We need a small homemade quadcopter for our flying club's evening class. People learn to tune the stabilising on it, then fly it in the hall or outside on calm, dry days. We'd build two a year. It has to carry a 100 g camera, up to 35 mm tall, slung under the middle. Loaded like that, I want full-throttle lift of at least 1.5 times the weight and six minutes of hover. Without the camera but with its battery, keep it under 750 g. It lives on a shelf with its propellers on, so it gets 600 x 600 mm and 150 mm of height.

It must run on the packs we already own: three-cell lithium, 11.1 V, 1,500 mAh, good for 45 A, 89 x 32 x 21 mm, 120 g, with an XT60 main plug and a four-pin JST XH balance plug. Peak draw is 380 W on a fresh pack. Our transmitter is a four-channel 2.4 GHz set, and if the signal drops, the motors must stop. For tuning we hold the craft between two cords tied to the walls, so it needs somewhere to tie them. Somebody will lean on a corner while it stands on the bench: count on 100 N straight down over one motor. Propellers and motors will get broken, and swapping either mustn't need a soldering iron.

We're a woodworking shop with a small mill and the use of a laser cutter. We can't mould or weld, and one person builds each craft by hand. Try to keep parts and materials under £150, not counting packs and transmitter.

The designer's answer:

**What the brief turns into**

- Lift: the craft comes to about 725 g, of which some 50 g is wire. With the camera that is 825 g, or 8.1 N. At 1.5 times that, each rotor must give 3.0 N.
- In flight, each motor pulls up on its mount with up to 5 N. On the bench, a hand presses down on one with 100 N.
- With two diagonal rotors at full thrust and the others idle, the frame is twisted by 5 N x 180 mm = 0.9 N m.

**Choosing the frame**

1. **Two cross arms joined by a long deck, an H.** Two crossed sticks would make an X, but a half-lap at the crossing halves their depth where they bend most, leaving a quarter of the section modulus. All the electronics would also pile up there. A one-piece plate of 2 mm plywood has (2/12)³ = 1/216 of the stiffness of a 12 mm deep arm of equal width. Carbon plate would cure that, but the £150 aim points to wood, which this shop works anyway.

2. **A 360 mm square of motors with 152 mm propellers.** With guards and arm tips, this covers 550 x 536 mm of the shelf. At 240 mm, the discs would reach over the edge of the 90 mm deck; at 360 mm they stay 59 mm outside it. From the front of the pack to the rear of the lead grommets, the deck carries a 281 mm row, which fits between the arms.

3. **Spruce arms, 550 x 12 x 12 mm.** At the side of the deck, 5 N x 135 mm / 288 mm³ gives only 2.3 MPa; at the hole for the inner guard post, 5 x 87 / 144 gives 3.0 MPa. The depth also leaves room for mortises and screws.

**Keeping the H from twisting**

4. **A closed box.** An H's weakness is one arm rolling against the other. A lone 90 x 2 mm deck has a torsion constant of 90 x 2³ / 3 = 240 mm⁴. Adding 6 mm spruce rails and a full 2 mm belly plate raises it to about 62,000 mm⁴.

5. **The belly plate is a lattice.** Five crosses of 10 mm braces give up some stiffness, but fingers can reach in to thread leads and ties. The plywood is cut on the bias so that its grain roughly follows the braces.

6. **The front left rotor turns anticlockwise, and neighbours turn opposite ways.** When a yaw command twists the box, the tilted thrust then helps the turn.

**Lift from the club's packs**

7. **Direct-drive outrunners, 1,600 rpm a volt, with 6 x 3 propellers.** At the same speed and pitch, 8-inch propellers would take about (203/152)⁴ = 3.2 times the power and break the 380 W limit.

| Each motor | Needs | Has |
|---|---|---|
| Hover with camera, 10,800 rpm | 0.020 N m | 0.031 N m rated |
| Full throttle, 11.1 V | 0.035 N m | 0.031 N m rated, 0.046 peak |
| Full throttle, fresh pack | 0.043 N m, 7.5 A | 0.046 N m peak, 8 A |

   Full throttle is therefore for bursts. I estimate 3.7 N a rotor on 11.1 V. Two 3 x 7 x 3 mm ball bearings carry each shaft.

8. **Bought collet adapters hold the propellers.** Clockwise rotors have left-hand threads, so propeller drag tightens every nut.

9. **One 12 A controller for each motor, without fuses or low-voltage cut-off.** One stopped rotor brings the craft down, so a low pack sounds a buzzer and then lowers all four throttles together.

**Standing, leaning and tying**

10. **A hoop foot directly below each motor.** With a central skid, the 100 N would bend the arm to 100 x 87 / 144 = 60 MPa at the inner guard post's hole. With hoops, it passes straight down. Each is a 12 x 2 mm strip of 5052-H32 aluminium, 56 mm across, and holds the arm 45 mm up. In 1.5 mm strip, a free ring would see 0.318 x 100 x 27.25 / 4.5 = 193 MPa, about its yield; 2 mm brings that down to 0.318 x 100 x 27 / 8 = 107 MPa for about 10 g more in all. The belly is then 43 mm above the bench, for a 35 mm camera. The tuning cords hitch round the hoops.

11. **One aluminium cross mount for all corners.** Two M2.5 bolts clamp mount, arm and foot together. Spring washers follow the wood as it dries.

**Balancing the pack**

12. **The pack lies across the front deck, 99 mm ahead of the centre.** The belly belongs to the camera. The pack's 120 x 99 = 11,900 g mm is answered by the controllers (48 x 125 = 6,000), the receiver under the tail (14 x 173 = 2,400) and the distribution board. I estimate that the centre of mass ends about 5 mm forward, before wire.

**A quiet place for the gyro**

13. **The flight board stands on four soft foam blocks.** They give 3 N/mm under 34 g, so it swings at 47 Hz, well below the rotors' 150 Hz or more in hover.

**Leads**

14. **Every motor has three 2 mm bullet connectors on its arm.** Each craft needs a spare motor with its bullets already soldered on; the model doesn't include one yet. The controllers' phase leads go through a grommet into the box and out through a hole in the rail, away from the propellers. Throttle, radio and balance leads have keyed plugs. The XT60 behind the pack is the hard disconnect.

**Keeping hands off the blades**

15. **A plywood ring round each propeller.** Bare blades can cut a learner's hand. The ring is 3 mm thick and 8 mm wide, and lies level with the blades, 4 mm outside their tips. Two 6 mm beech dowels, glued through the arm, carry it. A 400 mm arm would end under the disc, so the arms run on to 95 mm past the motors. Rings, dowels and longer arms add about 63 g. I estimate that the extra arm in the wash costs 5% of the lift, which leaves 3.5 N a rotor.

**Making it, two a year**

- Arms and rails: planed spruce, sawn, milled for mortises and tenons, and drilled in jigs. Pilot holes from above and below are 9 mm deep in a 12 mm arm, so deck and belly screws are staggered.
- Deck and belly plate: laser-cut plywood, countersunk, with glue lands masked from the paint.
- Guards: rings laser-cut from 3 mm plywood, posts cut from beech dowel.
- Feet: flat bar, drilled straight, then wrapped round a former. The hoop stays open sideways so that it slides off.
- Cross mounts: laser-cut 6061-T6, countersunk, tumbled and anodised.
- Foam pads and blocks: cut from sheet.
- Two circuit boards: etched FR4, soldered by hand.
- Bought: motors, propellers, adapters, controllers, receiver, sensor modules, connectors, ties and screws.

**Assembly**

1. Glue the rails into both arms; glue and screw on the deck.
2. Fit grommets and stand-offs while their undersides can be reached, then the belly plate. Glue the guard posts into the arms and the rings onto the posts; motors and propellers pass through the rings.
3. Screw each motor to its mount; bolt mount, arm and foot together.
4. Fit the distribution board, controllers and receiver.
5. Thread the phase leads, join the bullets and close the ties.
6. Stick down the flight board and push on its plugs.
7. Strap in the pack, check each motor's direction without propellers, and unplug the pack again.
8. Fit the propellers, and only then plug the pack in to fly.

To change a motor, snip its outer tie, pull three bullets and undo two bolts, then move the mount and propeller adapter to the spare, which has its bullets soldered on beforehand. A propeller needs only its nut undone.

**Check against the brief**

- Camera, 100 g and 35 mm tall: met for room, with 8 mm to spare. The strap to sling it isn't in the model yet and has to fit in that.
- Lift of 1.5 times: estimated at 4 x 3.5 / 8.1 = 1.7; to be tested.
- Six minutes loaded: 80% of the pack is 13.3 Wh; at an estimated 127 W that is 6.3 minutes, a thin margin on a guessed power. To be tested with the guards on.
- Under 750 g: not shown yet; I estimate about 725 g with wire and guards. Only 25 g is left; to be weighed.
- Shelf: met with guards, 550 x 536 x 121 mm in 600 x 600 x 150 mm; that leaves 25 mm at each arm's tip.
- Packs and plugs: met. The strap is drawn round the 89 x 32 x 21 mm pack, the sockets match its plugs, and the estimated 30 A is a third under its 45 A.
- Transmitter: not shown. The receiver has four 2.4 GHz channels too, but must match the set's make, which we have to ask.
- 380 W: too close to call. The motors alone take an estimated 30 A x 12.6 V = 378 W; measure the total, and cap the throttle if it's over.
- Stop on lost signal: the receiver has a failsafe; to be tested.
- Cords: met, with a bridle round the two hoops on each side.
- Tuning: how the class sets the gains isn't in the model yet; the flight board needs a port or knobs for it.
- 100 N on a corner: missed as yet. The foot holds on paper, at 107 MPa against a yield of about 193 MPa, and is still to be tested. But if the hand rests on the spinner nut, the motor's small upper bearing carries the full load too. Before anyone leans on a craft, the bearing's static thrust rating has to be checked against 100 N, and a motor with bigger bearings chosen if it falls short; the model doesn't have one.
- Swaps without solder: met for propellers; for motors, open until the spare is added to each craft's parts. Any spare bought later needs its bullets soldered on before it goes into the box.
- No moulds or welding, one builder: met, as made parts are sawn, milled, cut, bent or etched. If the laser can't cut 2 mm aluminium, the mill has to.
- £150: not costed; the parts list has to be priced, spare motor included. Wood, laser-cut sheet parts and common bought drives help.

Weak spots:

- The box still twists, by an estimated 0.17° a newton.
- The outer guard post is 8 mm from the arm's end, where spruce may split in a crash; the ends need a glued binding.
- The receiver hangs on one foam pad, and needs a tie as well.
- Changing a controller means opening the shared throttle plug.
- The guards stop a hand from the side, but fingers can still reach the blades from above or below. Hands stay away from the rotors while the pack is plugged in. The risk stays open: the rings need mesh above and below, or the club must say if that rule is enough.
- A guard breaks if someone leans on it, and weight on an arm's tip tips the craft over its feet. We have to ask whether anyone leans there; if so, the rings need more posts and the feet a wider stand.

design.py (build123d, millimetres) builds the pieces and their assembly, and ends with product, the parts list, where each made piece names the folder of its shop programs. Its other words: bodies: what moves as one, the first standing still; joins: how the copies of a body hold; joints: a tree, each at 0 in the pose drawn; flexible: thin and springy; cables: drawn only; order: each copy with the way it comes from, and how far; show: about six seconds of the product at work; in_place: wound, tied or threaded where it sits; yearly: how many are made in a year; spec: the ratings, loads, sizes and flows of such a product; drives: what moves each axis; tools: tool points with their payload; balances: it walks, flies, swims or balances. Part 1 of 2:

FILE: design.py
"""Homemade H-frame quadcopter: two spruce arms, a plywood box deck, four outrunners on hoop feet.

x runs along the arms, y along the deck from the yellow nose to the red tail, z up from the feet.
"""
from functools import cache
from math import acos, atan2, cos, degrees, hypot, pi, radians, sin, sqrt, tan

from build123d import *


# ---------------------------------------------------------------- frame
SPAN = 360  # between the motors of one arm
WHEELBASE = 360  # between the arms
ARM, ARM_L, ARM_Z = 12, 550, 45  # section, length, underside
EDGE_R = 1  # sanded edges of arms and rails
PLY, DECK_W = 2, 90
DECK_L = WHEELBASE + ARM
ARM_TOP = ARM_Z + ARM
ARM_MID = ARM_Z + ARM / 2
DECK_TOP = ARM_TOP + PLY
RAIL_W = 6
ARM_FACE = (WHEELBASE - ARM) / 2  # inner face of each arm
RAIL_X = (DECK_W - RAIL_W) / 2
TENON_T, TENON_L, TENON_LEAD = 4, 8, 0.5  # on both ends of each rail, at the arm's neutral axis
MORTISE_PLAY, MORTISE_DEEP, MORTISE_R = 0.2, 8.5, 1.5
MORTISE_L, MORTISE_H = RAIL_W + MORTISE_PLAY + 2 * MORTISE_R, TENON_T + MORTISE_PLAY
RAIL_L = 2 * (ARM_FACE + TENON_L)
LEAD_HOLE, LEAD_HOLE_Y = 6, ARM_FACE - 12  # way out for the phase leads
WOOD_D, WOOD_L, WOOD_HEAD = 2, 10, 4  # countersunk wood screws
WOOD_CLEAR, PILOT_D, PILOT_DEEP = 2.2, 1.3, 9
DECK_SCREW_X, BELLY_SCREW_X = 16, 32
BAY_W, BAY_L, BAYS, BRACE_W, BAY_R = 72, 64, 5, 10, 3  # crossed braces of the belly plate
M2, M25, M3 = 2, 2.5, 3
M2_CLEAR, M25_CLEAR, M3_CLEAR = 2.2, 2.7, 3.2

# ---------------------------------------------------------------- hoop foot and cross mount
HOOP_D, HOOP_W, HOOP_T = 56, 12, 2
HOOP_BEND_R, HOOP_FLAT, HOOP_GAP = 3, 2, 1  # the two tabs that meet under the arm
BOLT_R, BOLT_L = 15, 20  # M2.5 bolts through mount, arm and foot, into lock nuts
LOCK_D, LOCK_BORE, LOCK_T, LOCK_SPLIT = 5.1, 2.6, 0.6, 0.3  # DIN 127 spring washer under each head, 1.2 high when free
MOUNT_T, MOUNT_ARM_W, MOUNT_HUB_D, MOUNT_BLEND, MOUNT_BORE = 2, 7, 19, 2, 5
MOTOR_HOLES = [(6, 0), (-6, 0), (0, 8), (0, -8)]  # M2 on the 12 x 16 motor cross
M2_HEAD, MOTOR_SCREW_L = 4.5, 5
MOTOR_Z = ARM_TOP + MOUNT_T

# ---------------------------------------------------------------- outrunner 1808, heights from its mounting face
MOTOR_D, BASE_H, BASE_BEVEL = 23, 4, 1.5
CAN_Z, CAN_TOP, CAN_T = 4.5, 19, 0.8
CAP_RIM, CAP_CONE, CAP_TOP, CAP_HUB_D = 20.5, 25, 26.5, 8
CAP_WALL, CAP_SPIGOT = 1.2, 1.7
MOTOR_VENT_D, BASE_VENT_R, CAP_VENT_R, CAP_VENTS = 4, 7.5, 7, 5
SHAFT_D, SHAFT_FOOT, SHAFT_TOP = 3, -0.3, 38
TUBE_D, TUBE_BORE, TUBE_TOP, TUBE_SEAT_D = 8.4, 5.5, 18.5, 9.6
BEARING_D, BEARING_W, RACE_D, RACE_PLAY = 7, 3, 4.3, 0.06
BEARING_Z = (1.5, TUBE_TOP - BEARING_W)
SHIM_T, CLIP_D, CLIP_T, CLIP_GROOVE = 0.3, 6, 0.6, 2.3  # DIN 6799 2.3
STATOR_D, STACK, STACK_Z, TEETH = 18, 8, 8, 12
YOKE_D, TOOTH_W, SHOE_T, SLOT_MOUTH = 10.6, 1.6, 0.6, 1
COIL_R, COIL_W, END_TURN = (5.5, 8.2), (2.7, 4.1), 1.4  # at the root and at the shoe
LINK_D, LINK_BORE, LINK_T, LINK_Z = 13.4, 11.6, 0.7, 6.3  # crossovers and star point under the coils
POLES, MAGNET_ARC, AIR_GAP = 14, 21, 0.2
EXIT_W, EXIT_H, EXIT_R, EXIT_ANGLE = 6, 2.4, (6.5, 14), 45  # sleeve round the three leads

# ---------------------------------------------------------------- propeller adapter and propeller
ADAPTER_D = 9.5
COLLET_Z, COLLET_L, COLLET_D, COLLET_LAND = 89, 24.5, 7, 1
TAPER = 8  # half angle of collet and cone
COLLET_BORE_L, SLIT_W, SLIT_L = 9, 0.5, 8
STEM_D, STEM_PITCH, STEM_THREAD_L = 5, 0.8, 9.5  # M5 through the 5 mm propeller bore
CONE_Z, CONE_H, CONE_FOOT_D, CONE_FLARE, CONE_BORE = 91, 9, 8.3, 4, 5.2
SERRATIONS, SERRATION_DEEP = 16, 0.35  # the face of the cone bites into the hub
NUT_H, NUT_BARREL, NUT_TIP_D, NUT_TIP_R = 14, 6, 4.6, 1.2
NUT_TAP_L, NUT_DRILL_L, NUT_DRILL_D = 7.8, 9.4, 4.2
TOMMY_D, TOMMY_Z = 2, 9.4  # cross hole for the tightening pin
MARK_Z, MARK_DEEP = 2, 0.25  # groove that tells a left-hand nut
BREAK, STEM_CHAMFER, DRILL_POINT = 0.3, 0.6, 118
PROP_D, PROP_PITCH, HUB_D, HUB_H, HUB_BORE = 152, 76, 10, 7, 5.05
BLADE_CAMBER, BLADE_STEEPEST = 0.04, 40
BLADE = [(3, 6, 2.4), (10, 8, 2), (20, 13, 1.7), (32, 16, 1.6), (46, 15.5, 1.4), (60, 12.5, 1.1), (70, 8.5, 0.9), (74.5, 5, 0.7), (PROP_D / 2, 2, 0.5)]  # radius, chord, thickness
PROP_Z = CONE_Z + CONE_H

# ---------------------------------------------------------------- propeller guard
GUARD_D, GUARD_BORE, GUARD_T = 176, 160, 3  # ring level with the blades
POST_D, POST_R, POST_LUG_R = 6, 87, 6.5  # two dowels through the arm carry each ring
GUARD_Z = PROP_Z + (HUB_H - GUARD_T) / 2
POST_L = GUARD_Z + GUARD_T - ARM_Z

# name, side along x, end along y, sense (1: anticlockwise from above), turn of the motor, turn of the blades
# With these senses the twist that a yaw command puts into the box tilts the thrust into the turn.
ROTORS = [("front left", 1, -1, 1, 90, 10), ("front right", -1, -1, -1, 0, 15), ("rear right", -1, 1, 1, 270, 10), ("rear left", 1, 1, -1, 180, 15)]

# ---------------------------------------------------------------- leads on the arms
TIE_X = (70, 140)
TIE_W, TIE_T, TIE_HEAD = 2.5, 1, (4.7, 5, 3.6)
PHASE_D, MOTOR_LEAD_D, LEAD_PITCH, BUNDLE_R = 2, 1.6, 2.2, 1.25
BULLET_D, BULLET_L, BULLET_X, BULLET_PITCH = 3.6, 26, 97, 4.2

# ---------------------------------------------------------------- power
PACK_L, PACK_W, PACK_H, PACK_R, PACK_Y = 89, 32, 21, 3, -99
PACK_PAD = (70, 25, 2)  # hook-and-loop under the pack
PACK_Z = DECK_TOP + PACK_PAD[2]
STRAP_W, STRAP_T, STRAP_LAP, STRAP_TIP_R = 16, 1.2, 24, 4
STRAP_SLOT_L, STRAP_SLOT_W, STRAP_SLOT_IN = 20, 3, 0.8
TAPE_L, TAPE_W, TAPE_T = 20, 12, 1
TAPE_TOP = DECK_TOP + TAPE_T
XT_X, XT_Y, XT_L, XT_W, XT_H, XT_BEVEL, XT_WALL = -24, -62, 15.6, 8.2, 15.5, 2.5, 0.8  # XT60, tied down behind the pack
XT_PITCH, XT_PIN_D, XT_MATE, XT_GRIP, XT_CUP_D, XT_CUP_L = 7.2, 3.5, 7.5, 8, 4.3, 4
XT_BUSH_D, XT_PIN_SHORT, XT_PLUG_SHORT, XT_SHEATH, XT_R = 4.5, 1, 0.3, 5, 0.8
XT_Z = DECK_TOP + XT_W / 2
MAIN_D, MAIN_HOLE, MAIN_PADS = 3, 2.4, [(-17, -5), (-9, -5)]  # 14 AWG pair and its pads on the distribution board: minus, plus
PCB_T, PCB_R = 1.6, 3
PDB_L, PDB_W, PDB_Y = 62, 22, 55  # distribution board
PDB_HOLES = [(-25, -5), (25, -5)]
SPACER_AF, SPACER_H, SPACER_STUD, SPACER_TAP, PDB_SCREW_L = 5.5, 6, 6, 4.5, 5
PDB_Z = DECK_TOP + SPACER_H
PDB_TOP = PDB_Z + PCB_T
XT30_L, XT30_W, XT30_BEVEL, XT30_WALL, XT30_SPACING = 10.2, 5.2, 1.5, 0.6, 14.5  # XT30, one for each speed controller
XT30_BODY, XT30_NOSE, XT30_PLUG = 4, 6, 10  # lengths
XT30_PITCH, XT30_PIN_D, XT30_LEG_D, XT30_HOLE, XT30_LEG_Y = 5, 2, 1.6, 1.9, -8  # the legs stand behind the socket's shoulder
XT30_PEG_PITCH, XT30_PEG_D, XT30_PEG_HOLE, XT30_PEG_Y = 11, 0.8, 1, -3
XT30_GRIP = 0.01
POWER_D, POWER_GAP, POWER_BOW = 1.8, 11, 5  # 18 AWG pair of each speed controller, bowed so that its plug can be pulled
ESC_L, ESC_W, ESC_H, ESC_X, ESC_Y = 38, 18, 7, (10.2, 28.7), 125  # in a row on the rear deck: the inner two drive the front motors
ESC_R, ESC_CAP_D, ESC_CAP_L, PHASE_GAP = 2, 6, 10, 5
PAIR_X, PAIR_W = sum(ESC_X) / 2, ESC_X[1] - ESC_X[0] + ESC_W
TIE_HOLE = 4
GROMMET_HOLE, GROMMET_BORE, GROMMET_D, GROMMET_LIP, GROMMET_Y = 12, 8, 16, 2, 158  # where the phase leads enter the box

# ---------------------------------------------------------------- control
FC_L, FC_W = 80, 56  # flight board
# Four blocks of soft open-cell foam (0.06 MPa) give 3 N/mm: the 34 g board swings at 47 Hz or less, and the rotors hover above 150 Hz.
DAMPER_W, DAMPER_H, DAMPER_PITCH = 10, 8, 46
FC_Z = DECK_TOP + DAMPER_H
FC_TOP = FC_Z + PCB_T
PITCH, PIN, PIN_OUT, PIN_TAIL, PIN_HOLE, PLUG_H = 2.54, 0.64, 6, 3, 1, 14  # 2.54 mm headers and plugs
CONTACT_GRIP = 0.04  # the sprung contacts of a plug close tighter than their pins
BOX_W, BOX_H, BOX_END, BOX_WALL, BOX_FLOOR, BOX_SLOT = 8.9, 8.9, 3.8, 1.2, 2.4, 4.1  # DIN 41651 box header with its keyway
KEY_W, KEY_OUT, KEY_H = 3.8, 1.6, 8  # key on its plug
THROTTLE_AT, THROTTLE_TURN, THROTTLE_PAIRS = (15, -5), 90, 6
RADIO_AT, RADIO_PAIRS = (-22, -10), 3
GYRO_AT, GYRO_L, GYRO_W, GYRO_WAYS = (-2, -25), 21, 16, 8  # its row of pins
BARO_AT, BARO_W, BARO_H, BARO_WAYS = (-4, -4), 13, 14, 4
MODULE_T = 1.2
XH_AT, XH_PITCH, XH_WAYS, XH_HOLE = (21, -16), 2.5, 4, 0.95  # JST XH balance socket: its row of pins
XH_L, XH_W, XH_H, XH_WALL, XH_FLOOR, XH_PLUG_H = 12.4, 5.75, 7, 0.8, 2, 7.8
XH_KEY_Y = 2.35  # from the pins to the face of the keyed wall
EXTENSION_AT, EXTENSION_BODY = (35, -46), 7  # socket of the balance extension, behind the pack
EXTENSION_Z = TAPE_TOP + XH_W - XH_KEY_Y
SLEEVE_Z, SLEEVE_H, SLEEVE_T = 82, 13, 0.5
RX_W, RX_L, RX_H, RX_R, RX_Y, RX_PINS_Z = 26, 40, 13, 1.5, 173, 6  # receiver, under the tail to balance the pack
RX_Z = ARM_Z - PLY - TAPE_T
CHANNELS, CHANNEL_PITCH, RX_PLAY = 4, 3, 0.2  # each has three pins: minus, plus and signal from the bottom up
TAB_W, TAB_OUT = 0.8, 1.2  # key of a Futaba J servo plug, beside its signal contact
SIGNAL_D, AERIAL_L = 1.1, 31  # quarter-wave aerials
THROTTLE_LOOP, RADIO_LOOP, BALANCE_LOOP, MAIN_LOOP = 119, 108, 97, 84  # crowns of the lead loops
CORD_D, CORD_Z, KNOT, TETHER_END = 1.5, 37, (300, 72), (350, 94)  # bridle: height on the foot; x and z of fork and end
KNOT_D, KNOT_L, KNOT_GAP = 4.5, 7, 20

ON_FLOOR = (Align.CENTER, Align.CENTER, Align.MIN)
HANGING = (Align.CENTER, Align.CENTER, Align.MAX)
GROMMETS = [(side * PAIR_X, GROMMET_Y) for side in (-1, 1)]
DECK_SCREWS = [(x * DECK_SCREW_X, y * WHEELBASE / 2) for y in (-1, 1) for x in (-1, 1)]
BELLY_SCREWS = [(x * BELLY_SCREW_X, y * WHEELBASE / 2) for y in (-1, 1) for x in (-1, 1)]
ARM_BOLTS = [side * SPAN / 2 + k * BOLT_R for side in (-1, 1) for k in (-1, 1)]
GUARD_POSTS = [side * SPAN / 2 + k * POST_R for side in (-1, 1) for k in (-1, 1)]
CONTROLLERS = [side * ESC_X[end > 0] for _, side, end, *_ in ROTORS]  # x of each rotor's speed controller
OUTLETS = [side * (1 + end / 2) * XT30_SPACING for _, side, end, *_ in ROTORS]  # x of its socket, on the distribution board's rear edge
SOCKET_TIE_X = XT_X + XT_H / 4
TIE_HOLES = [(k * (PAIR_X + (PAIR_W + TIE_T) / 2), ESC_Y) for k in (-1, 0, 1)] + [(SOCKET_TIE_X, XT_Y + k * (XT_L + TIE_T) / 2) for k in (-1, 1)]


def row(count, pitch=PITCH):
    """Places of a centred row."""
    return [(k - (count - 1) / 2) * pitch for k in range(count)]


def point_length(d):
    return d / 2 / tan(radians(DRILL_POINT / 2))


def drilled(d, depth):
    """A blind hole with its drill point, running down from the origin."""
    with BuildPart(mode=Mode.PRIVATE) as hole:
        with BuildSketch(Plane.XZ):
            Polygon((0, 0), (0, -depth - point_length(d)), (d / 2, -depth), (d / 2, 0), align=None)
        revolve(axis=Axis.Z)
    return hole.part


# ================================================================ frame
def make_arm():
    """The mortises for the rails are in its +y face."""
    with BuildPart() as arm:
        with BuildSketch(Plane.YZ):
            RectangleRounded(ARM, ARM, EDGE_R)
        extrude(amount=ARM_L / 2, both=True)
        with Locations(*[(x, 0, ARM / 2) for x in GUARD_POSTS]):
            Hole(POST_D / 2)
        with Locations(*[(x, 0, ARM / 2) for x in ARM_BOLTS]):
            Hole(M25_CLEAR / 2)
        with BuildSketch(Plane.XZ.offset(-ARM / 2)):
            with Locations((-RAIL_X, 0), (RAIL_X, 0)):
                RectangleRounded(MORTISE_L, MORTISE_H, MORTISE_R)
        extrude(amount=MORTISE_DEEP, mode=Mode.SUBTRACT)
        pilot = drilled(PILOT_D, PILOT_DEEP)
        with Locations(*[(side * DECK_SCREW_X, 0, ARM / 2) for side in (-1, 1)]):
            add(pilot, mode=Mode.SUBTRACT)
        with Locations(*[Location((side * BELLY_SCREW_X, 0, -ARM / 2), (180, 0, 0)) for side in (-1, 1)]):
            add(pilot, mode=Mode.SUBTRACT)
    return arm.part


def make_rail():
    with BuildPart() as rail:
        with BuildSketch(Plane.XZ):
            RectangleRounded(RAIL_W, ARM, EDGE_R)
        extrude(amount=ARM_FACE, both=True)
        Box(RAIL_W, RAIL_L, TENON_T)
        ends = rail.edges().filter_by(Axis.X).group_by(Axis.Y)
        chamfer(ends[0] + ends[-1], TENON_LEAD)
        with Locations(*[Location((0, end * LEAD_HOLE_Y, 0), (0, 90, 0)) for end in (-1, 1)]):
            Hole(LEAD_HOLE / 2)
    return rail.part


def deck_blank():
    with BuildSketch() as blank:
        RectangleRounded(DECK_W, DECK_L, EDGE_R)
        with Locations(*[(0, PACK_Y + side * (PACK_W / 2 + STRAP_SLOT_W / 2 - STRAP_SLOT_IN)) for side in (-1, 1)]):
            SlotOverall(STRAP_SLOT_L, STRAP_SLOT_W, mode=Mode.SUBTRACT)
        for places, d in (([(x, PDB_Y + y) for x, y in PDB_HOLES], M3_CLEAR), (TIE_HOLES, TIE_HOLE), (GROMMETS, GROMMET_HOLE)):
            with Locations(*places):
                Circle(d / 2, mode=Mode.SUBTRACT)
    return blank.sketch


def make_deck():
    with BuildPart() as deck:
        extrude(deck_blank(), amount=PLY)
        with Locations(*[(x, y, PLY) for x, y in DECK_SCREWS]):
            CounterSinkHole(WOOD_CLEAR / 2, WOOD_HEAD / 2, counter_sink_angle=90)
    return deck.part


def belly_blank():
    """A lattice that closes the box against twist; its braces run from rail to rail, and fingers reach between them."""
    slant = degrees(atan2(BAY_L, 2 * RAIL_X))
    with BuildSketch() as windows:
        Rectangle(BAY_W, BAYS * BAY_L)
        with GridLocations(0, BAY_L, 1, BAYS):
            for way in (-1, 1):
                Rectangle(hypot(BAY_L, 2 * RAIL_X), BRACE_W, rotation=way * slant, mode=Mode.SUBTRACT)
        fillet(windows.vertices(), BAY_R)
    with BuildSketch() as blank:
        RectangleRounded(DECK_W, DECK_L, EDGE_R)
        add(windows.sketch, mode=Mode.SUBTRACT)
    return blank.sketch


def make_belly_plate():
    with BuildPart() as plate:
        extrude(belly_blank(), amount=PLY)
        with Locations(*[Location((x, y, 0), (180, 0, 0)) for x, y in BELLY_SCREWS]):
            CounterSinkHole(WOOD_CLEAR / 2, WOOD_HEAD / 2, counter_sink_angle=90)
    return plate.part


def hoop_tab():
    """Angle by which each tab is bent in, and the x at which its flat ends."""
    bend = HOOP_BEND_R + HOOP_T
    reach = HOOP_D / 2 - bend
    angle = atan2(HOOP_FLAT, reach) + acos((ARM_Z - HOOP_D / 2 - bend) / hypot(reach, HOOP_FLAT))
    return degrees(angle), reach * sin(angle) - HOOP_FLAT * cos(angle)


def make_hoop():
    """A strip wrapped round a former, whose two ends lie flat under the arm; the origin is between them, on top."""
    angle, tab_x = hoop_tab()
    with BuildPart() as hoop:
        with BuildSketch(Plane.XZ):
            with BuildLine():
                ends = []
                for depth in (0, HOOP_T):
                    tab = Line((HOOP_GAP / 2, -depth), (tab_x, -depth))
                    knee = JernArc(tab @ 1, tab % 1, HOOP_BEND_R + HOOP_T - depth, -angle)
                    flat = Line(knee @ 1, knee @ 1 + (knee % 1) * HOOP_FLAT)
                    ends.append(JernArc(flat @ 1, flat % 1, HOOP_D / 2 - depth, angle - 180) @ 1)
                Line((HOOP_GAP / 2, 0), (HOOP_GAP / 2, -HOOP_T))
                Line(*ends)
            make_face()
            mirror(about=Plane.YZ)
        extrude(amount=HOOP_W / 2, both=True)
        with Locations((-BOLT_R, 0, 0), (BOLT_R, 0, 0)):
            Hole(M25_CLEAR / 2, depth=2 * HOOP_T)
    return hoop.part


def mount_blank():
    with BuildSketch() as blank:
        Circle(MOUNT_HUB_D / 2)
        for angle in (0, 90):
            SlotCenterToCenter(2 * BOLT_R, MOUNT_ARM_W, rotation=angle)
        fillet([v for v in blank.vertices() if abs(hypot(v.X, v.Y) - MOUNT_HUB_D / 2) < 0.01], MOUNT_BLEND)
        Circle(MOUNT_BORE / 2, mode=Mode.SUBTRACT)
        with PolarLocations(BOLT_R, 4):
            Circle(M25_CLEAR / 2, mode=Mode.SUBTRACT)
    return blank.sketch


def make_cross_mount():
    with BuildPart() as mount:
        extrude(mount_blank(), amount=MOUNT_T)
        with Locations(*[Location((x, y, 0), (180, 0, 0)) for x, y in MOTOR_HOLES]):
            CounterSinkHole(M2_CLEAR / 2, M2_HEAD / 2, counter_sink_angle=90)
    return mount.part


def guard_blank():
    with BuildSketch() as blank:
        Circle(GUARD_D / 2)
        with Locations((-POST_R, 0), (POST_R, 0)):
            Circle(POST_LUG_R)
        Circle(GUARD_BORE / 2, mode=Mode.SUBTRACT)
        with Locations((-POST_R, 0), (POST_R, 0)):
            Circle(POST_D / 2, mode=Mode.SUBTRACT)
    return blank.sketch


def make_guard_ring():
    with BuildPart() as ring:
        extrude(guard_blank(), amount=GUARD_T)
    return ring.part


def make_guard_post():
    """A dowel, flush with the underside of the arm and the top of the ring."""
    with BuildPart() as post:
        Cylinder(POST_D / 2, POST_L, align=ON_FLOOR)
    return post.part


def tape_blank():
    with BuildSketch() as blank:
        RectangleRounded(TAPE_W, TAPE_L, EDGE_R)
    return blank.sketch


def make_tape():
    with BuildPart() as tape:
        extrude(tape_blank(), amount=TAPE_T)
    return tape.part


def damper_blank():
    with BuildSketch() as blank:
        RectangleRounded(DAMPER_W, DAMPER_W, EDGE_R)
    return blank.sketch


def make_damper():
    with BuildPart() as damper:
        extrude(damper_blank(), amount=DAMPER_H)
    return damper.part


# ================================================================ bought: propeller adapter
def taper_length(large, small):
    return (large - small) / 2 / tan(radians(TAPER))


def make_collet():
    neck = COLLET_LAND + taper_length(COLLET_D, STEM_D)
    with BuildPart() as collet:
        with BuildSketch(Plane.XZ):
            Polygon((0, 0), (COLLET_D / 2 - BREAK, 0), (COLLET_D / 2, BREAK), (COLLET_D / 2, COLLET_LAND), (STEM_D / 2, neck),
                    (STEM_D / 2, COLLET_L - STEM_CHAMFER), (STEM_D / 2 - STEM_CHAMFER, COLLET_L), (0, COLLET_L), align=None)
        revolve(axis=Axis.Z)
        bore = drilled(SHAFT_D, COLLET_BORE_L)
        with Locations(Rot(180, 0, 0)):
            add(bore, mode=Mode.SUBTRACT)
        Cone(SHAFT_D / 2 + BREAK, SHAFT_D / 2, BREAK, align=ON_FLOOR, mode=Mode.SUBTRACT)
        for angle in (0, 90):  # four jaws
            Box(2 * COLLET_D, SLIT_W, SLIT_L, rotation=(0, 0, angle), align=ON_FLOOR, mode=Mode.SUBTRACT)
    return collet.part


def cone_mouth():
    return COLLET_D - 2 * (CONE_Z - COLLET_Z - COLLET_LAND) * tan(radians(TAPER))


def make_drive_cone():
    with BuildPart() as cone:
        with BuildSketch(Plane.XZ):
            Polygon((cone_mouth() / 2, 0), (CONE_FOOT_D / 2, 0), (ADAPTER_D / 2, CONE_FLARE), (ADAPTER_D / 2, CONE_H - BREAK), (ADAPTER_D / 2 - BREAK, CONE_H),
                    (CONE_BORE / 2, CONE_H), (CONE_BORE / 2, taper_length(cone_mouth(), CONE_BORE)), align=None)
        revolve(axis=Axis.Z)
        with Locations((0, 0, CONE_H)):
            with PolarLocations(ADAPTER_D / 2, SERRATIONS):
                Box(ADAPTER_D / 2, sqrt(2) * SERRATION_DEEP, sqrt(2) * SERRATION_DEEP, rotation=(45, 0, 0), mode=Mode.SUBTRACT)
    return cone.part


def spinner_section():
    with BuildSketch() as section:
        with BuildLine():
            Polyline((NUT_TIP_D / 2, NUT_H), (0, NUT_H), (0, 0), (ADAPTER_D / 2 - BREAK, 0), (ADAPTER_D / 2, BREAK), (ADAPTER_D / 2, NUT_BARREL))
            TangentArc((ADAPTER_D / 2, NUT_BARREL), (NUT_TIP_D / 2, NUT_H), tangent=(0, 1))
        make_face()
        fillet(section.vertices().group_by(Axis.Y)[-1].sort_by(Axis.X)[-1], NUT_TIP_R)
    return section.sketch


def make_spinner_nut(left=False):
    with BuildPart() as nut:
        revolve(Plane.XZ * spinner_section(), axis=Axis.Z)
        core = drilled(NUT_DRILL_D, NUT_DRILL_L)
        with Locations(Rot(180, 0, 0)):
            add(core, mode=Mode.SUBTRACT)
        Cylinder(STEM_D / 2, NUT_TAP_L, align=ON_FLOOR, mode=Mode.SUBTRACT)
        Cone(STEM_D / 2 + BREAK, STEM_D / 2, BREAK, align=ON_FLOOR, mode=Mode.SUBTRACT)
        with Locations((0, 0, TOMMY_Z)):
            Cylinder(TOMMY_D / 2, 2 * ADAPTER_D, rotation=(90, 0, 0), mode=Mode.SUBTRACT)
        if left:
            with Locations((0, 0, MARK_Z)):
                Torus(ADAPTER_D / 2, MARK_DEEP, mode=Mode.SUBTRACT)
    return nut.part


# ================================================================ bought: propeller
def aerofoil(radius, chord, thick):
    """Back and face of a blade section, from the leading edge, set to the pitch at this radius."""
    twist = min(atan2(PROP_PITCH, 2 * pi * radius), radians(BLADE_STEEPEST))
    sides = []
    for side in (1, -1):
        points = []
        for u in (0, 0.03, 0.12, 0.3, 0.55, 0.8, 1):
            along = (0.45 - u) * chord
            up = 4 * BLADE_CAMBER * chord * u * (1 - u) + side * thick * (1.2 * sqrt(u) * (1 - u) + 0.1 * u)
            points.append((along * cos(twist) - up * sin(twist), along * sin(twist) + up * cos(twist)))
        sides.append(points)
    return sides


@cache
def make_propeller_ccw():
    with BuildPart() as blade:
        for radius, chord, thick in BLADE:
            back, face = aerofoil(radius, chord, thick)
            with BuildSketch(Plane.YZ.offset(radius)):
                with BuildLine():
                    Spline(*back)
                    Spline(*face)
                    Line(back[-1], face[-1])
                make_face()
        loft()
    with BuildPart() as propeller:
        Cylinder(HUB_D / 2, HUB_H, align=ON_FLOOR)
        with Locations((0, 0, HUB_H / 2)):
            with PolarLocations(0, 2):
                add(blade.part)
        Hole(HUB_BORE / 2)
    return propeller.part


def make_propeller_cw():
    other_hand = mirror(make_propeller_ccw(), about=Plane.XZ)
    with BuildPart() as propeller:
        add(other_hand)
    return propeller.part


# ================================================================ bought: outrunner, part by part
def make_ring(outside, bore, height):
    with BuildPart() as ring:
        with BuildSketch():
            Circle(outside / 2)
            Circle(bore / 2, mode=Mode.SUBTRACT)
        extrude(amount=height)
    return ring.part


def make_motor_base():
    r, seat = MOTOR_D / 2, BEARING_D / 2
    with BuildPart() as base:
        with BuildSketch(Plane.XZ):
            Polygon((seat, 0), (r - BASE_BEVEL, 0), (r, BASE_BEVEL), (r, BASE_H), (TUBE_SEAT_D / 2, BASE_H), (TUBE_SEAT_D / 2, STACK_Z), (TUBE_D / 2, STACK_Z),
                    (TUBE_D / 2, TUBE_TOP), (seat, TUBE_TOP), (seat, BEARING_Z[1]), (TUBE_BORE / 2, BEARING_Z[1]), (TUBE_BORE / 2, BEARING_Z[0] + BEARING_W),
                    (seat, BEARING_Z[0] + BEARING_W), align=None)
        revolve(axis=Axis.Z)
        with Locations(*MOTOR_HOLES):
            Cylinder(M2 / 2, BASE_H, align=ON_FLOOR, mode=Mode.SUBTRACT)
        with PolarLocations(BASE_VENT_R, 3, start_angle=EXIT_ANGLE + 90, angular_range=270):
            Cylinder(MOTOR_VENT_D / 2, BASE_H, align=ON_FLOOR, mode=Mode.SUBTRACT)
        add(make_lead_exit(), mode=Mode.SUBTRACT)
    return base.part


def make_lead_exit():
    with BuildPart() as sleeve:
        with BuildSketch(Plane.YZ.rotated((0, 0, EXIT_ANGLE)).offset(EXIT_R[0])):
            with Locations((0, BASE_H - EXIT_H / 2)):
                Rectangle(EXIT_W, EXIT_H)
        extrude(amount=EXIT_R[1] - EXIT_R[0])
    return sleeve.part


def make_stator():
    with BuildPart() as stator:
        with BuildSketch(Plane.XY.offset(STACK_Z)):
            Circle(STATOR_D / 2)
            Circle(STATOR_D / 2 - SHOE_T, mode=Mode.SUBTRACT)
            with PolarLocations(STATOR_D / 2, TEETH, start_angle=180 / TEETH):
                Rectangle(4 * SHOE_T, SLOT_MOUTH, mode=Mode.SUBTRACT)
            for k in range(TEETH // 2):
                Rectangle(STATOR_D - SHOE_T, TOOTH_W, rotation=k * 360 / TEETH)
            Circle(YOKE_D / 2)
            Circle(TUBE_D / 2, mode=Mode.SUBTRACT)
        extrude(amount=STACK)
    return stator.part


def make_windings():
    with BuildPart() as coil:
        for radius, width in zip(COIL_R, COIL_W):
            with BuildSketch(Plane.YZ.offset(radius)):
                with Locations((0, STACK_Z + STACK / 2)):
                    SlotOverall(STACK + 2 * END_TURN, width, rotation=90)
        loft()
        with Locations((0, 0, STACK_Z)):
            Box(STATOR_D, TOOTH_W, STACK, align=ON_FLOOR, mode=Mode.SUBTRACT)
    links = make_ring(LINK_D, LINK_BORE, LINK_T)
    with BuildPart() as windings:
        with PolarLocations(0, TEETH):
            add(coil.part)
        with Locations((0, 0, LINK_Z)):
            add(links)
    return windings.part


def make_magnet():
    with BuildPart() as magnet:
        with BuildSketch(Plane.XZ):
            with Locations((STATOR_D / 2 + AIR_GAP, 0)):
                Rectangle((MOTOR_D - STATOR_D) / 2 - CAN_T - AIR_GAP, STACK, align=Align.MIN)
        revolve(axis=Axis.Z, revolution_arc=MAGNET_ARC)
    return magnet.part


def make_motor_cap():
    r, hub, bore = MOTOR_D / 2, CAP_HUB_D / 2, MOTOR_D / 2 - CAN_T
    with BuildPart() as cap:
        with BuildSketch(Plane.XZ):
            with BuildLine():
                Polyline((hub, CAP_CONE), (hub, CAP_TOP - BREAK), (hub - BREAK, CAP_TOP), (SHAFT_D / 2, CAP_TOP), (SHAFT_D / 2, TUBE_TOP), (RACE_D / 2, TUBE_TOP),
                         (RACE_D / 2, CAN_TOP + BREAK), (hub, CAN_TOP + BREAK), (hub, CAP_CONE - CAP_WALL), (bore - CAP_WALL, CAP_RIM), (bore - CAP_WALL, CAN_TOP - CAP_SPIGOT),
                         (bore, CAN_TOP - CAP_SPIGOT), (bore, CAN_TOP), (r, CAN_TOP), (r, CAP_RIM))
                RadiusArc((r, CAP_RIM), (hub, CAP_CONE), -r - hub)
            make_face()
        revolve(axis=Axis.Z)
        with Locations((0, 0, CAN_TOP)):
            with PolarLocations(CAP_VENT_R, CAP_VENTS):
                Cylinder(MOTOR_VENT_D / 2, CAP_TOP - CAN_TOP, align=ON_FLOOR, mode=Mode.SUBTRACT)
    return cap.part


def make_motor_shaft():
    groove = make_ring(2 * SHAFT_D, CLIP_GROOVE, CLIP_T)
    with BuildPart() as shaft:
        with Locations((0, 0, SHAFT_FOOT)):
            Cylinder(SHAFT_D / 2, SHAFT_TOP - SHAFT_FOOT, align=ON_FLOOR)
        chamfer(shaft.edges().filter_by(GeomType.CIRCLE), BREAK)
        with Locations((0, 0, BEARING_Z[0] - SHIM_T - CLIP_T)):
            add(groove, mode=Mode.SUBTRACT)
    return shaft.part


def make_circlip():
    with BuildPart() as clip:
        with BuildSketch():
            Circle(CLIP_D / 2)
            Circle(CLIP_GROOVE / 2, mode=Mode.SUBTRACT)
            Rectangle(CLIP_D, 0.85 * CLIP_GROOVE, align=(Align.MIN, Align.CENTER), mode=Mode.SUBTRACT)
        extrude(amount=CLIP_T)
    return clip.part


# ================================================================ boards
def box_pins(pairs, at=(0, 0), turn=0):
    """Pins of a box header from pin 1 on; the odd ones lie along the keyed wall."""
    places = [Vector(x, -y).rotate(Axis.Z, turn) for y in row(pairs) for x in row(2)]
    return [(at[0] + p.X, at[1] + p.Y) for p in places]


def header_pins():
    """Pin places of the plugs and modules on the flight board."""
    return {
        "J1": box_pins(THROTTLE_PAIRS, THROTTLE_AT, THROTTLE_TURN),
        "J2": box_pins(RADIO_PAIRS, RADIO_AT),
        "J3": [(XH_AT[0] + u, XH_AT[1]) for u in row(XH_WAYS, XH_PITCH)],
        "A2": [(GYRO_AT[0] + u, GYRO_AT[1]) for u in row(GYRO_WAYS)],
        "A3": [(BARO_AT[0] + u, BARO_AT[1]) for u in row(BARO_WAYS)],
    }


def throttle_pins(side, end):
    """Numbers of the pulse, 5 V and ground pins of one rotor's lead in the throttle header."""
    first = (2 if end < 0 else 1) + (THROTTLE_PAIRS if side > 0 else 0)
    return first, first + 2, first + 4


def make_flight_board():
    with BuildPart() as board:
        with BuildSketch():
            RectangleRounded(FC_L, FC_W, PCB_R)
            for name, pins in header_pins().items():
                with Locations(*pins):
                    Circle((XH_HOLE if name == "J3" else PIN_HOLE) / 2, mode=Mode.SUBTRACT)
        extrude(amount=PCB_T)
    return board.part


def make_distribution_board():
    legs = [(x + u, PDB_W / 2 + XT30_LEG_Y) for x in OUTLETS for u in row(2, XT30_PITCH)]
    pegs = [(x + u, PDB_W / 2 + XT30_PEG_Y) for x in OUTLETS for u in row(2, XT30_PEG_PITCH)]
    with BuildPart() as board:
        with BuildSketch():
            RectangleRounded(PDB_L, PDB_W, PCB_R)
            for places, d in ((PDB_HOLES, M3_CLEAR), (MAIN_PADS, MAIN_HOLE), (legs, XT30_HOLE), (pegs, XT30_PEG_HOLE)):
                with Locations(*places):
                    Circle(d / 2, mode=Mode.SUBTRACT)
        extrude(amount=PCB_T)
    return board.part


# ================================================================ bought: electrics
def make_box_header(pairs):
    length = pairs * PITCH + 2 * BOX_END
    with BuildPart() as header:
        Box(BOX_W, length, BOX_H, align=ON_FLOOR)
        with Locations((0, 0, BOX_FLOOR)):
            Box(BOX_W - 2 * BOX_WALL, length - 2 * BOX_WALL, BOX_H, align=ON_FLOOR, mode=Mode.SUBTRACT)
        with Locations((-BOX_W / 2, 0, BOX_FLOOR)):
            Box(3 * BOX_WALL, BOX_SLOT, BOX_H, align=ON_FLOOR, mode=Mode.SUBTRACT)  # keyway
        with Locations(*[(x, y, -PIN_TAIL) for x, y in box_pins(pairs)]):
            Box(PIN, PIN, PIN_TAIL + BOX_FLOOR + PIN_OUT, align=ON_FLOOR)
    return header.part


def make_box_plug(pairs):
    with BuildPart() as plug:
        Box(2 * PITCH, pairs * PITCH, PLUG_H, align=ON_FLOOR)
        with Locations((-PITCH - KEY_OUT / 2, 0, 0)):
            Box(KEY_OUT, KEY_W, KEY_H, align=ON_FLOOR)
        chamfer(plug.faces().sort_by(Axis.Z)[0].edges(), BREAK)
        with Locations(*box_pins(pairs)):
            Box(PIN - CONTACT_GRIP, PIN - CONTACT_GRIP, PIN_OUT + 0.5, align=ON_FLOOR, mode=Mode.SUBTRACT)
    return plug.part


def make_servo_plug():
    """Futaba J: the tab stands at one corner of the signal end, +y."""
    with BuildPart() as plug:
        Box(PITCH, 3 * PITCH, PLUG_H, align=ON_FLOOR)
        with Locations(((PITCH - TAB_W) / 2, (3 * PITCH + TAB_OUT) / 2, 0)):
            Box(TAB_W, TAB_OUT, PLUG_H, align=ON_FLOOR)
        with Locations(*[(0, y, 0) for y in row(3)]):
            Box(PIN - CONTACT_GRIP, PIN - CONTACT_GRIP, PIN_OUT + 0.5, align=ON_FLOOR, mode=Mode.SUBTRACT)
        with Locations(*[(-PITCH / 2, y, PLUG_H / 2 + 1) for y in row(3)]):
            Box(0.6, 1.4, 3, mode=Mode.SUBTRACT)  # windows for the contacts' barbs
    return plug.part


def make_gyro_module():
    """It lies flat on a pad of foam tape, with the strip of its pins on top."""
    with BuildPart() as module:
        with Locations((0, (GYRO_W - PITCH) / 2, TAPE_T)):
            Box(GYRO_L, GYRO_W, MODULE_T, align=ON_FLOOR)
            with Locations((0, 0, MODULE_T)):
                Box(4, 4, 0.9, align=ON_FLOOR)  # MPU-6050
            with Locations((-6, 2, MODULE_T), (6, 2, MODULE_T)):
                Box(1.6, 3, 1.1, align=ON_FLOOR)  # regulator and its capacitor
        with Locations((0, 0, TAPE_T + MODULE_T)):
            Box(GYRO_WAYS * PITCH, PITCH, PITCH, align=ON_FLOOR)
        with Locations(*[(x, 0, -PIN_TAIL) for x in row(GYRO_WAYS)]):
            Box(PIN, PIN, 2 * PIN_TAIL + TAPE_T + MODULE_T + PITCH, align=ON_FLOOR)
    return module.part


def make_baro_module():
    with BuildPart() as module:
        Box(BARO_WAYS * PITCH, PITCH, PITCH, align=ON_FLOOR)
        with Locations(*[(x, 0, -PIN_TAIL) for x in row(BARO_WAYS)]):
            Box(PIN, PIN, PIN_TAIL + 1, align=ON_FLOOR)
        with Locations((0, 0, PITCH)):
            Box(BARO_W, MODULE_T, BARO_H, align=ON_FLOOR)
        with Locations((3, -MODULE_T, PITCH + BARO_H / 2)):
            Box(3.6, MODULE_T, 3.8, align=ON_FLOOR)  # BMP180
    return module.part


def make_balance_socket(on_lead=False):
    """The origin is on the row of pins, with pin 1 at -x and the keyed wall at +y. On a lead it has a crimp body in place of its legs."""
    middle = XH_KEY_Y - XH_W / 2
    with BuildPart() as socket:
        with Locations((0, middle, 0)):
            Box(XH_L, XH_W, XH_H, align=ON_FLOOR)
            if on_lead:
                Box(XH_L, XH_W, EXTENSION_BODY, align=HANGING)
        with Locations((0, middle, XH_FLOOR)):
            Box(XH_L - 2 * XH_WALL, XH_W - 2 * XH_WALL, XH_H, align=ON_FLOOR, mode=Mode.SUBTRACT)
        with Locations(*[(x, XH_KEY_Y, XH_H) for x in row(2, 3 * XH_PITCH)]):
            Box(1.4, 3 * XH_WALL, 4, align=HANGING, mode=Mode.SUBTRACT)  # keyways
        with Locations(*[(x, 0, -PIN_TAIL) for x in row(XH_WAYS, XH_PITCH)]):
            Box(PIN, PIN, PIN_TAIL + XH_H - 1, align=ON_FLOOR)
    return socket.part


def make_balance_plug():
    middle = XH_KEY_Y - XH_W / 2
    with BuildPart() as plug:
        with Locations((0, middle, XH_PLUG_H)):
            Box(XH_L - 2 * XH_WALL, XH_W - 2 * XH_WALL, XH_PLUG_H, align=HANGING)
            Box(XH_L, XH_W - 2 * XH_WALL, 1, align=HANGING)
        with Locations(*[(x, XH_KEY_Y - XH_WALL, XH_PLUG_H) for x in row(2, 3 * XH_PITCH)]):
            Box(1, 2 * XH_WALL, 6, align=HANGING)  # keys
        with Locations(*[(x, 0, 0) for x in row(XH_WAYS, XH_PITCH)]):
            Box(PIN - CONTACT_GRIP, PIN - CONTACT_GRIP, XH_H - XH_FLOOR, align=ON_FLOOR, mode=Mode.SUBTRACT)
    return plug.part


def make_lead_sleeve():
    inside = (THROTTLE_PAIRS * PITCH, 2 * PITCH)
    with BuildPart() as sleeve:
        with BuildSketch():
            RectangleRounded(inside[0] + 2 * SLEEVE_T, inside[1] + 2 * SLEEVE_T, SLEEVE_T)
            Rectangle(*inside, mode=Mode.SUBTRACT)
        extrude(amount=SLEEVE_H)
    return sleeve.part


def xt30_outline(inset):
    """The keyed XT30 outline, standing on the board and bevelled at the minus pole, -x."""
    with BuildSketch(mode=Mode.PRIVATE) as outline:
        with Locations((0, XT30_W / 2)):
            Rectangle(XT30_L - 2 * inset, XT30_W - 2 * inset)
        chamfer(outline.vertices().group_by(Axis.X)[0], XT30_BEVEL - inset / 2)
    return Plane.XZ * outline.sketch


def make_xt30_socket():
    """The origin is on the board, under the shoulder; the nose points to +y."""
    poles = row(2, XT30_PITCH)
    with BuildPart() as socket:
        extrude(xt30_outline(0), amount=XT30_BODY)
        extrude(xt30_outline(XT30_WALL), amount=-XT30_NOSE)
        with BuildSketch(Plane.XZ):
            with Locations(*[(x, XT30_W / 2) for x in poles]):
                Circle((XT30_PIN_D - XT30_GRIP) / 2)
        extrude(amount=-XT30_NOSE, mode=Mode.SUBTRACT)
        with Locations(*[(x, XT30_LEG_Y / 2 - XT30_LEG_D, XT30_W / 2) for x in poles]):
            Box(XT30_PIN_D, -XT30_LEG_Y, XT30_PIN_D)
        with Locations((0, XT30_PEG_Y, 0)):
            Box(XT30_PEG_PITCH + 2 * XT30_PEG_D, 2 * XT30_PEG_D, XT30_W / 2, align=ON_FLOOR)
        for places, d in (([(x, XT30_LEG_Y) for x in poles], XT30_LEG_D), ([(x, XT30_PEG_Y) for x in row(2, XT30_PEG_PITCH)], XT30_PEG_D)):
            with Locations(*[(x, y, -PIN_TAIL) for x, y in places]):
                Cylinder(d / 2, PIN_TAIL + XT30_W / 2, align=ON_FLOOR)
    return socket.part


def make_xt30_plug():
    with BuildPart() as plug:
        extrude(xt30_outline(0), amount=-XT30_PLUG)
        extrude(xt30_outline(XT30_WALL), amount=-XT30_NOSE, mode=Mode.SUBTRACT)
        with BuildSketch(Plane.XZ.offset(-XT30_NOSE)):
            with Locations(*[(x, XT30_W / 2) for x in row(2, XT30_PITCH)]):
                Circle(XT30_PIN_D / 2)
        extrude(amount=XT30_NOSE - XT_PIN_SHORT)
    return plug.part


def xt_outline(inset):
    """The keyed XT60 outline, bevelled at the minus pole."""
    with BuildSketch(mode=Mode.PRIVATE) as outline:
        Rectangle(XT_W - 2 * inset, XT_L - 2 * inset)
        chamfer(outline.vertices().group_by(Axis.Y)[0], XT_BEVEL - inset / 2)
        fillet(outline.vertices().group_by(Axis.Y)[-1], XT_R)
    return outline.sketch


def make_xt_socket():
    with BuildPart() as socket:
        extrude(xt_outline(0), amount=XT_H)
        extrude(xt_outline(0), amount=-XT_SHEATH)
        extrude(Plane.XY.offset(XT_H) * xt_outline(XT_WALL), amount=-XT_MATE, mode=Mode.SUBTRACT)
        with Locations(*[(0, y, 0) for y in row(2, XT_PITCH)]):
            Hole(XT_PIN_D / 2)
            Cylinder(XT_CUP_D / 2, XT_SHEATH, align=HANGING, mode=Mode.SUBTRACT)
    return socket.part


def make_xt_pin():
    with BuildPart() as pin:
        Cylinder(XT_PIN_D / 2, XT_H - XT_PIN_SHORT, align=ON_FLOOR)
        chamfer(pin.edges().sort_by(Axis.Z)[-1], BREAK)
        Cylinder(XT_CUP_D / 2, XT_CUP_L, align=HANGING)
    return pin.part


def make_xt_bush():
    with BuildPart() as bush:
        Cylinder(XT_BUSH_D / 2, XT_GRIP, align=ON_FLOOR)
        with BuildSketch():
            Circle(XT_BUSH_D / 2)
            Circle((XT_PIN_D - CONTACT_GRIP) / 2, mode=Mode.SUBTRACT)
        extrude(amount=XT_PLUG_SHORT - XT_MATE)
    return bush.part


def make_xt_plug():
    with BuildPart() as plug:
        extrude(xt_outline(0), amount=XT_GRIP)
        extrude(xt_outline(XT_WALL), amount=XT_PLUG_SHORT - XT_MATE)
        with Locations(*[(0, y, 0) for y in row(2, XT_PITCH)]):
            Hole(XT_BUSH_D / 2)
        with Locations(*[(x, 1, XT_GRIP / 2 + z) for x in row(2, XT_W) for z in row(3, 2)]):
            Box(0.8, 10, 1, mode=Mode.SUBTRACT)  # finger grooves
    return plug.part


def make_speed_controller():
    """Sleeved board; the capacitor and the supply leads are at -y, the phase leads at +y."""
    with BuildPart() as esc:
        Box(ESC_W, ESC_L, ESC_H, align=ON_FLOOR)
        fillet(esc.edges().filter_by(Axis.Y), ESC_R)
        with Locations((0, ESC_CAP_D / 2 + 2 - ESC_L / 2, ESC_H + 1 - ESC_CAP_D / 2)):
            Cylinder(ESC_CAP_D / 2, ESC_CAP_L, rotation=(0, 90, 0))
    return esc.part


def make_receiver():
    """Four keyed three-pin outputs in its -y end."""
    channels = row(CHANNELS, CHANNEL_PITCH)
    with BuildPart() as receiver:
        Box(RX_W, RX_L, RX_H, align=ON_FLOOR)
        fillet(receiver.edges(), RX_R)
        with BuildSketch(Plane.XZ.offset(RX_L / 2)):
            with Locations((0, RX_PINS_Z)):
                Rectangle(CHANNELS * CHANNEL_PITCH, 3 * PITCH + 2 * RX_PLAY)
            with Locations(*[(x + (PITCH - TAB_W) / 2, RX_PINS_Z + (3 * PITCH + TAB_OUT) / 2) for x in channels]):
                Rectangle(TAB_W + 2 * RX_PLAY, TAB_OUT + 2 * RX_PLAY)  # keyways
        extrude(amount=-PIN_OUT, mode=Mode.SUBTRACT)
        with Locations(*[(x, (PIN_OUT - RX_L) / 2, RX_PINS_Z + z) for x in channels for z in row(3)]):
            Box(PIN, PIN_OUT, PIN)
    return receiver.part


def make_battery():
    with BuildPart() as pack:
        Box(PACK_L, PACK_W, PACK_H, align=ON_FLOOR)
        fillet(pack.edges(), PACK_R)
    return pack.part


def make_pack_pad():
    with BuildPart() as pad:
        Box(*PACK_PAD, align=ON_FLOOR)
    return pad.part


def make_strap():
    """Round the pack and through the deck; the origin is on the deck."""
    top = PACK_Z + PACK_H - DECK_TOP
    with BuildPart() as strap:
        with BuildSketch(Plane.YZ) as loop:
            with Locations((0, -PLY)):
                Rectangle(PACK_W, top + PLY, align=(Align.CENTER, Align.MIN))
            fillet(loop.vertices().group_by(Axis.Y)[-1], PACK_R)
            fillet(loop.vertices().group_by(Axis.Y)[0], STRAP_SLOT_IN)
            inside = loop.sketch_local
            offset(amount=STRAP_T)
            add(inside, mode=Mode.SUBTRACT)
        extrude(amount=STRAP_W / 2, both=True)
        with BuildSketch(Plane.XY.offset(top + STRAP_T)):
            RectangleRounded(STRAP_W, STRAP_LAP, STRAP_TIP_R)
        extrude(amount=STRAP_T)
    return strap.part


def make_bullet():
    """A mated pair in its two sleeves, along x."""
    r, half = BULLET_D / 2, BULLET_L / 2
    with BuildPart() as bullet:
        with BuildSketch():
            Polygon((-half, 0), (half, 0), (half, r - 0.6), (half - 3, r), (0.3, r), (0, r - 0.3), (-0.3, r), (3 - half, r), (-half, r - 0.6), align=None)
        revolve(axis=Axis.X)
    return bullet.part


def make_cable_tie():
    """Drawn round the arm and the three leads on its +y face."""
    half, out, leads = ARM / 2, ARM / 2 + PHASE_D + 0.2, LEAD_PITCH + PHASE_D / 2 + 0.4
    with BuildPart() as tie:
        with BuildSketch(Plane.YZ) as loop:
            Polygon((-half, -half), (half, -half), (out, -leads), (out, leads), (half, half), (-half, half), align=None)
            fillet(loop.vertices(), EDGE_R)
            inside = loop.sketch_local
            offset(amount=TIE_T)
            add(inside, mode=Mode.SUBTRACT)
        extrude(amount=TIE_W / 2, both=True)
        with BuildSketch(Plane.XY.offset(half)):
            with Locations((0, half - TIE_HEAD[1] / 2)):
                RectangleRounded(*TIE_HEAD[:2], TIE_T)
        extrude(amount=TIE_HEAD[2])
        fillet(tie.faces().sort_by(Axis.Z)[-1].edges(), TIE_T / 2)
    return tie.part


def make_deck_tie(width, height, corner):
    """Drawn through the deck and round what lies on it, which is so wide along y and so high; the origin is on the deck."""
    with BuildPart() as tie:
        with BuildSketch(Plane.YZ) as loop:
            with Locations((0, -PLY)):
                Rectangle(width, height + PLY, align=(Align.CENTER, Align.MIN))
            fillet(loop.vertices().group_by(Axis.Y)[-1], corner)
            fillet(loop.vertices().group_by(Axis.Y)[0], TIE_T)
            inside = loop.sketch_local
            offset(amount=TIE_T)
            add(inside, mode=Mode.SUBTRACT)
        extrude(amount=TIE_W / 2, both=True)
        with BuildSketch(Plane.XY.offset(height)):
            RectangleRounded(*TIE_HEAD[:2], TIE_T)
        extrude(amount=TIE_HEAD[2])
        fillet(tie.faces().sort_by(Axis.Z)[-1].edges(), TIE_T / 2)
    return tie.part


def make_grommet():
    """The origin is on the deck."""
    bore, groove, rim, under = GROMMET_BORE / 2, GROMMET_HOLE / 2, GROMMET_D / 2, -PLY - GROMMET_LIP
    with BuildPart() as grommet:
        with BuildSketch(Plane.XZ) as section:
            Polygon((bore, under), (rim, under), (rim, -PLY), (groove, -PLY), (groove, 0), (rim, 0), (rim, GROMMET_LIP), (bore, GROMMET_LIP), align=None)
            fillet(section.vertices().group_by(Axis.X)[-1], 0.4 * GROMMET_LIP)
            fillet(section.vertices().group_by(Axis.X)[0], 0.2 * GROMMET_LIP)
        revolve(axis=Axis.Z)
    return grommet.part


def make_spacer():
    """The origin is on the deck, with the stud through it."""
    with BuildPart() as spacer:
        with BuildSketch():
            RegularPolygon(SPACER_AF / 2, 6, major_radius=False)
        extrude(amount=SPACER_H)
        Cylinder(M3 / 2, SPACER_STUD, align=HANGING)
        chamfer(spacer.edges().sort_by(Axis.Z)[0], BREAK)
        with Locations((0, 0, SPACER_H)):
            Cylinder(M3 / 2, SPACER_TAP, align=HANGING, mode=Mode.SUBTRACT)
    return spacer.part


# ================================================================ bought: fasteners
PAN_HEADS = {M25: (5, 2.1), M3: (5.6, 2.4)}  # ISO 7045: head diameter and height
LOCK_NUT_AF, LOCK_NUT_HEX, LOCK_NUT_COLLAR, LOCK_NUT_H = 5, 2, 4.7, 2.75  # ISO 10511 M2.5
FLANGE_NUT_AF, FLANGE_NUT_H, FLANGE_D, FLANGE_T = 5.5, 3.7, 8, 0.7  # M3, nylon


def make_pan_screw(d, length):
    head, high = PAN_HEADS[d]
    with BuildPart() as screw:
        Cylinder(head / 2, high, align=ON_FLOOR)
        fillet(screw.edges().sort_by(Axis.Z)[-1], 0.55 * high)
        Cylinder(d / 2, length, align=HANGING)
        chamfer(screw.edges().sort_by(Axis.Z)[0], 0.12 * d)
        with Locations((0, 0, high)):
            for angle in (0, 90):
                Box(head / 2, d / 5, 0.6 * high, rotation=(0, 0, angle), align=HANGING, mode=Mode.SUBTRACT)
    return screw.part

def make_motor_screw():
    head = 2.24
    with BuildPart() as screw:
        with BuildSketch(Plane.XZ):
            Polygon((0, 0), (0, -MOTOR_SCREW_L), (0.8, -MOTOR_SCREW_L), (1, 0.2 - MOTOR_SCREW_L), (1, 1 - head), (head, 0), align=None)
        revolve(axis=Axis.Z)
        with BuildSketch():
            RegularPolygon(1.3 / 2, 6, major_radius=False)
        extrude(amount=-0.9, mode=Mode.SUBTRACT)
    return screw.part


def make_wood_screw():
    r, head = WOOD_D / 2, WOOD_HEAD / 2
    with BuildPart() as screw:
        with BuildSketch(Plane.XZ):
            Polygon((0, 0), (0, -WOOD_L), (0.1, -WOOD_L), (r, 1.2 * WOOD_D - WOOD_L), (r, r - head), (head, 0), align=None)
        revolve(axis=Axis.Z)
        for angle in (0, 90):
            Box(head, 0.4, 0.8, rotation=(0, 0, angle), align=HANGING, mode=Mode.SUBTRACT)
    return screw.part


def make_lock_nut():
    with BuildPart() as nut:
        with BuildSketch():
            RegularPolygon(LOCK_NUT_AF / 2, 6, major_radius=False)
        extrude(amount=LOCK_NUT_HEX)
        Cylinder(LOCK_NUT_COLLAR / 2, LOCK_NUT_H, align=ON_FLOOR)
        chamfer(nut.edges().sort_by(Axis.Z)[-1], BREAK)
        Hole(M25 / 2)
    return nut.part


def make_flange_nut():
    with BuildPart() as nut:
        with BuildSketch():
            RegularPolygon(FLANGE_NUT_AF / 2, 6, major_radius=False)
        extrude(amount=FLANGE_NUT_H)
        Cylinder(FLANGE_D / 2, FLANGE_T, align=ON_FLOOR)
        Hole(M3 / 2)
    return nut.part


def make_spring_washer():
    """Pressed flat."""
    with BuildPart() as washer:
        with BuildSketch():
            Circle(LOCK_D / 2)
            Circle(LOCK_BORE / 2, mode=Mode.SUBTRACT)
            Rectangle(LOCK_D, LOCK_SPLIT, align=(Align.MIN, Align.CENTER), mode=Mode.SUBTRACT)
        extrude(amount=LOCK_T)
    return washer.part


# ================================================================ wiring
def lead(d, colour, corners, bend=None, skin="rubber"):
    """A wire along straight runs between the corners, rounded by one bend radius or by a list of them."""
    points = [Vector(p) for p in corners]
    runs = [b - a for a, b in zip(points, points[1:])]
    ways = [run.normalized() for run in runs]
    radii = bend if isinstance(bend, list) else [bend or 3.4 * d] * len(runs)
    wish = [0, *(r * tan(radians(u.get_angle(v)) / 2) for r, u, v in zip(radii, ways, ways[1:])), 0]
    room = [0.98 * run.length / max(a + b, 1e-9) for run, a, b in zip(runs, wish, wish[1:])]
    through = [(points[0], ways[0])]
    for k in range(1, len(runs)):
        back = wish[k] * min(1, room[k - 1], room[k])
        through += [(points[k] - ways[k - 1] * back, ways[k - 1]), (points[k] + ways[k] * back, ways[k])]
    through.append((points[-1], ways[-1]))
    through = [b for a, b in zip([None, *through], through) if not a or b is through[-1] or min((b[0] - a[0]).length, (b[0] - points[-1]).length) > 0.6]
    return {"d": d, "finish": f"{colour} {skin}", "through": [["frame", [round(v, 2) for v in p], [round(v, 3) for v in way]] for p, way in through]}


RED, BLACK, YELLOW, ORANGE, BROWN, WHITE, PURPLE, BLUE = "#c8201a", "#141414", "#e0b020", "#f07a20", "#5a2a18", "#eeeeee", "#5a2a6a", "#3050b0"


def supply_leads(controller, outlet):
    """Minus and plus from one speed controller to its XT30 plug; minus is at -x at both ends."""
    start, plug, low, high = ESC_Y - ESC_L / 2, PDB_Y + PDB_W / 2 + XT30_PLUG, TAPE_TOP + ESC_H / 2, PDB_TOP + XT30_W / 2
    leads = []
    for pole, colour in ((-1, BLACK), (1, RED)):
        a, b = controller + pole * POWER_GAP / 2, outlet + pole * XT30_PITCH / 2
        leads.append(lead(POWER_D, colour, [(a, start, low), (a, start - 4, low), ((a + 2 * b) / 3, (start + plug) / 2 - 2, high + POWER_BOW), (b, plug + 3, high), (b, plug, high)], bend=3.1 * POWER_D))
    return leads
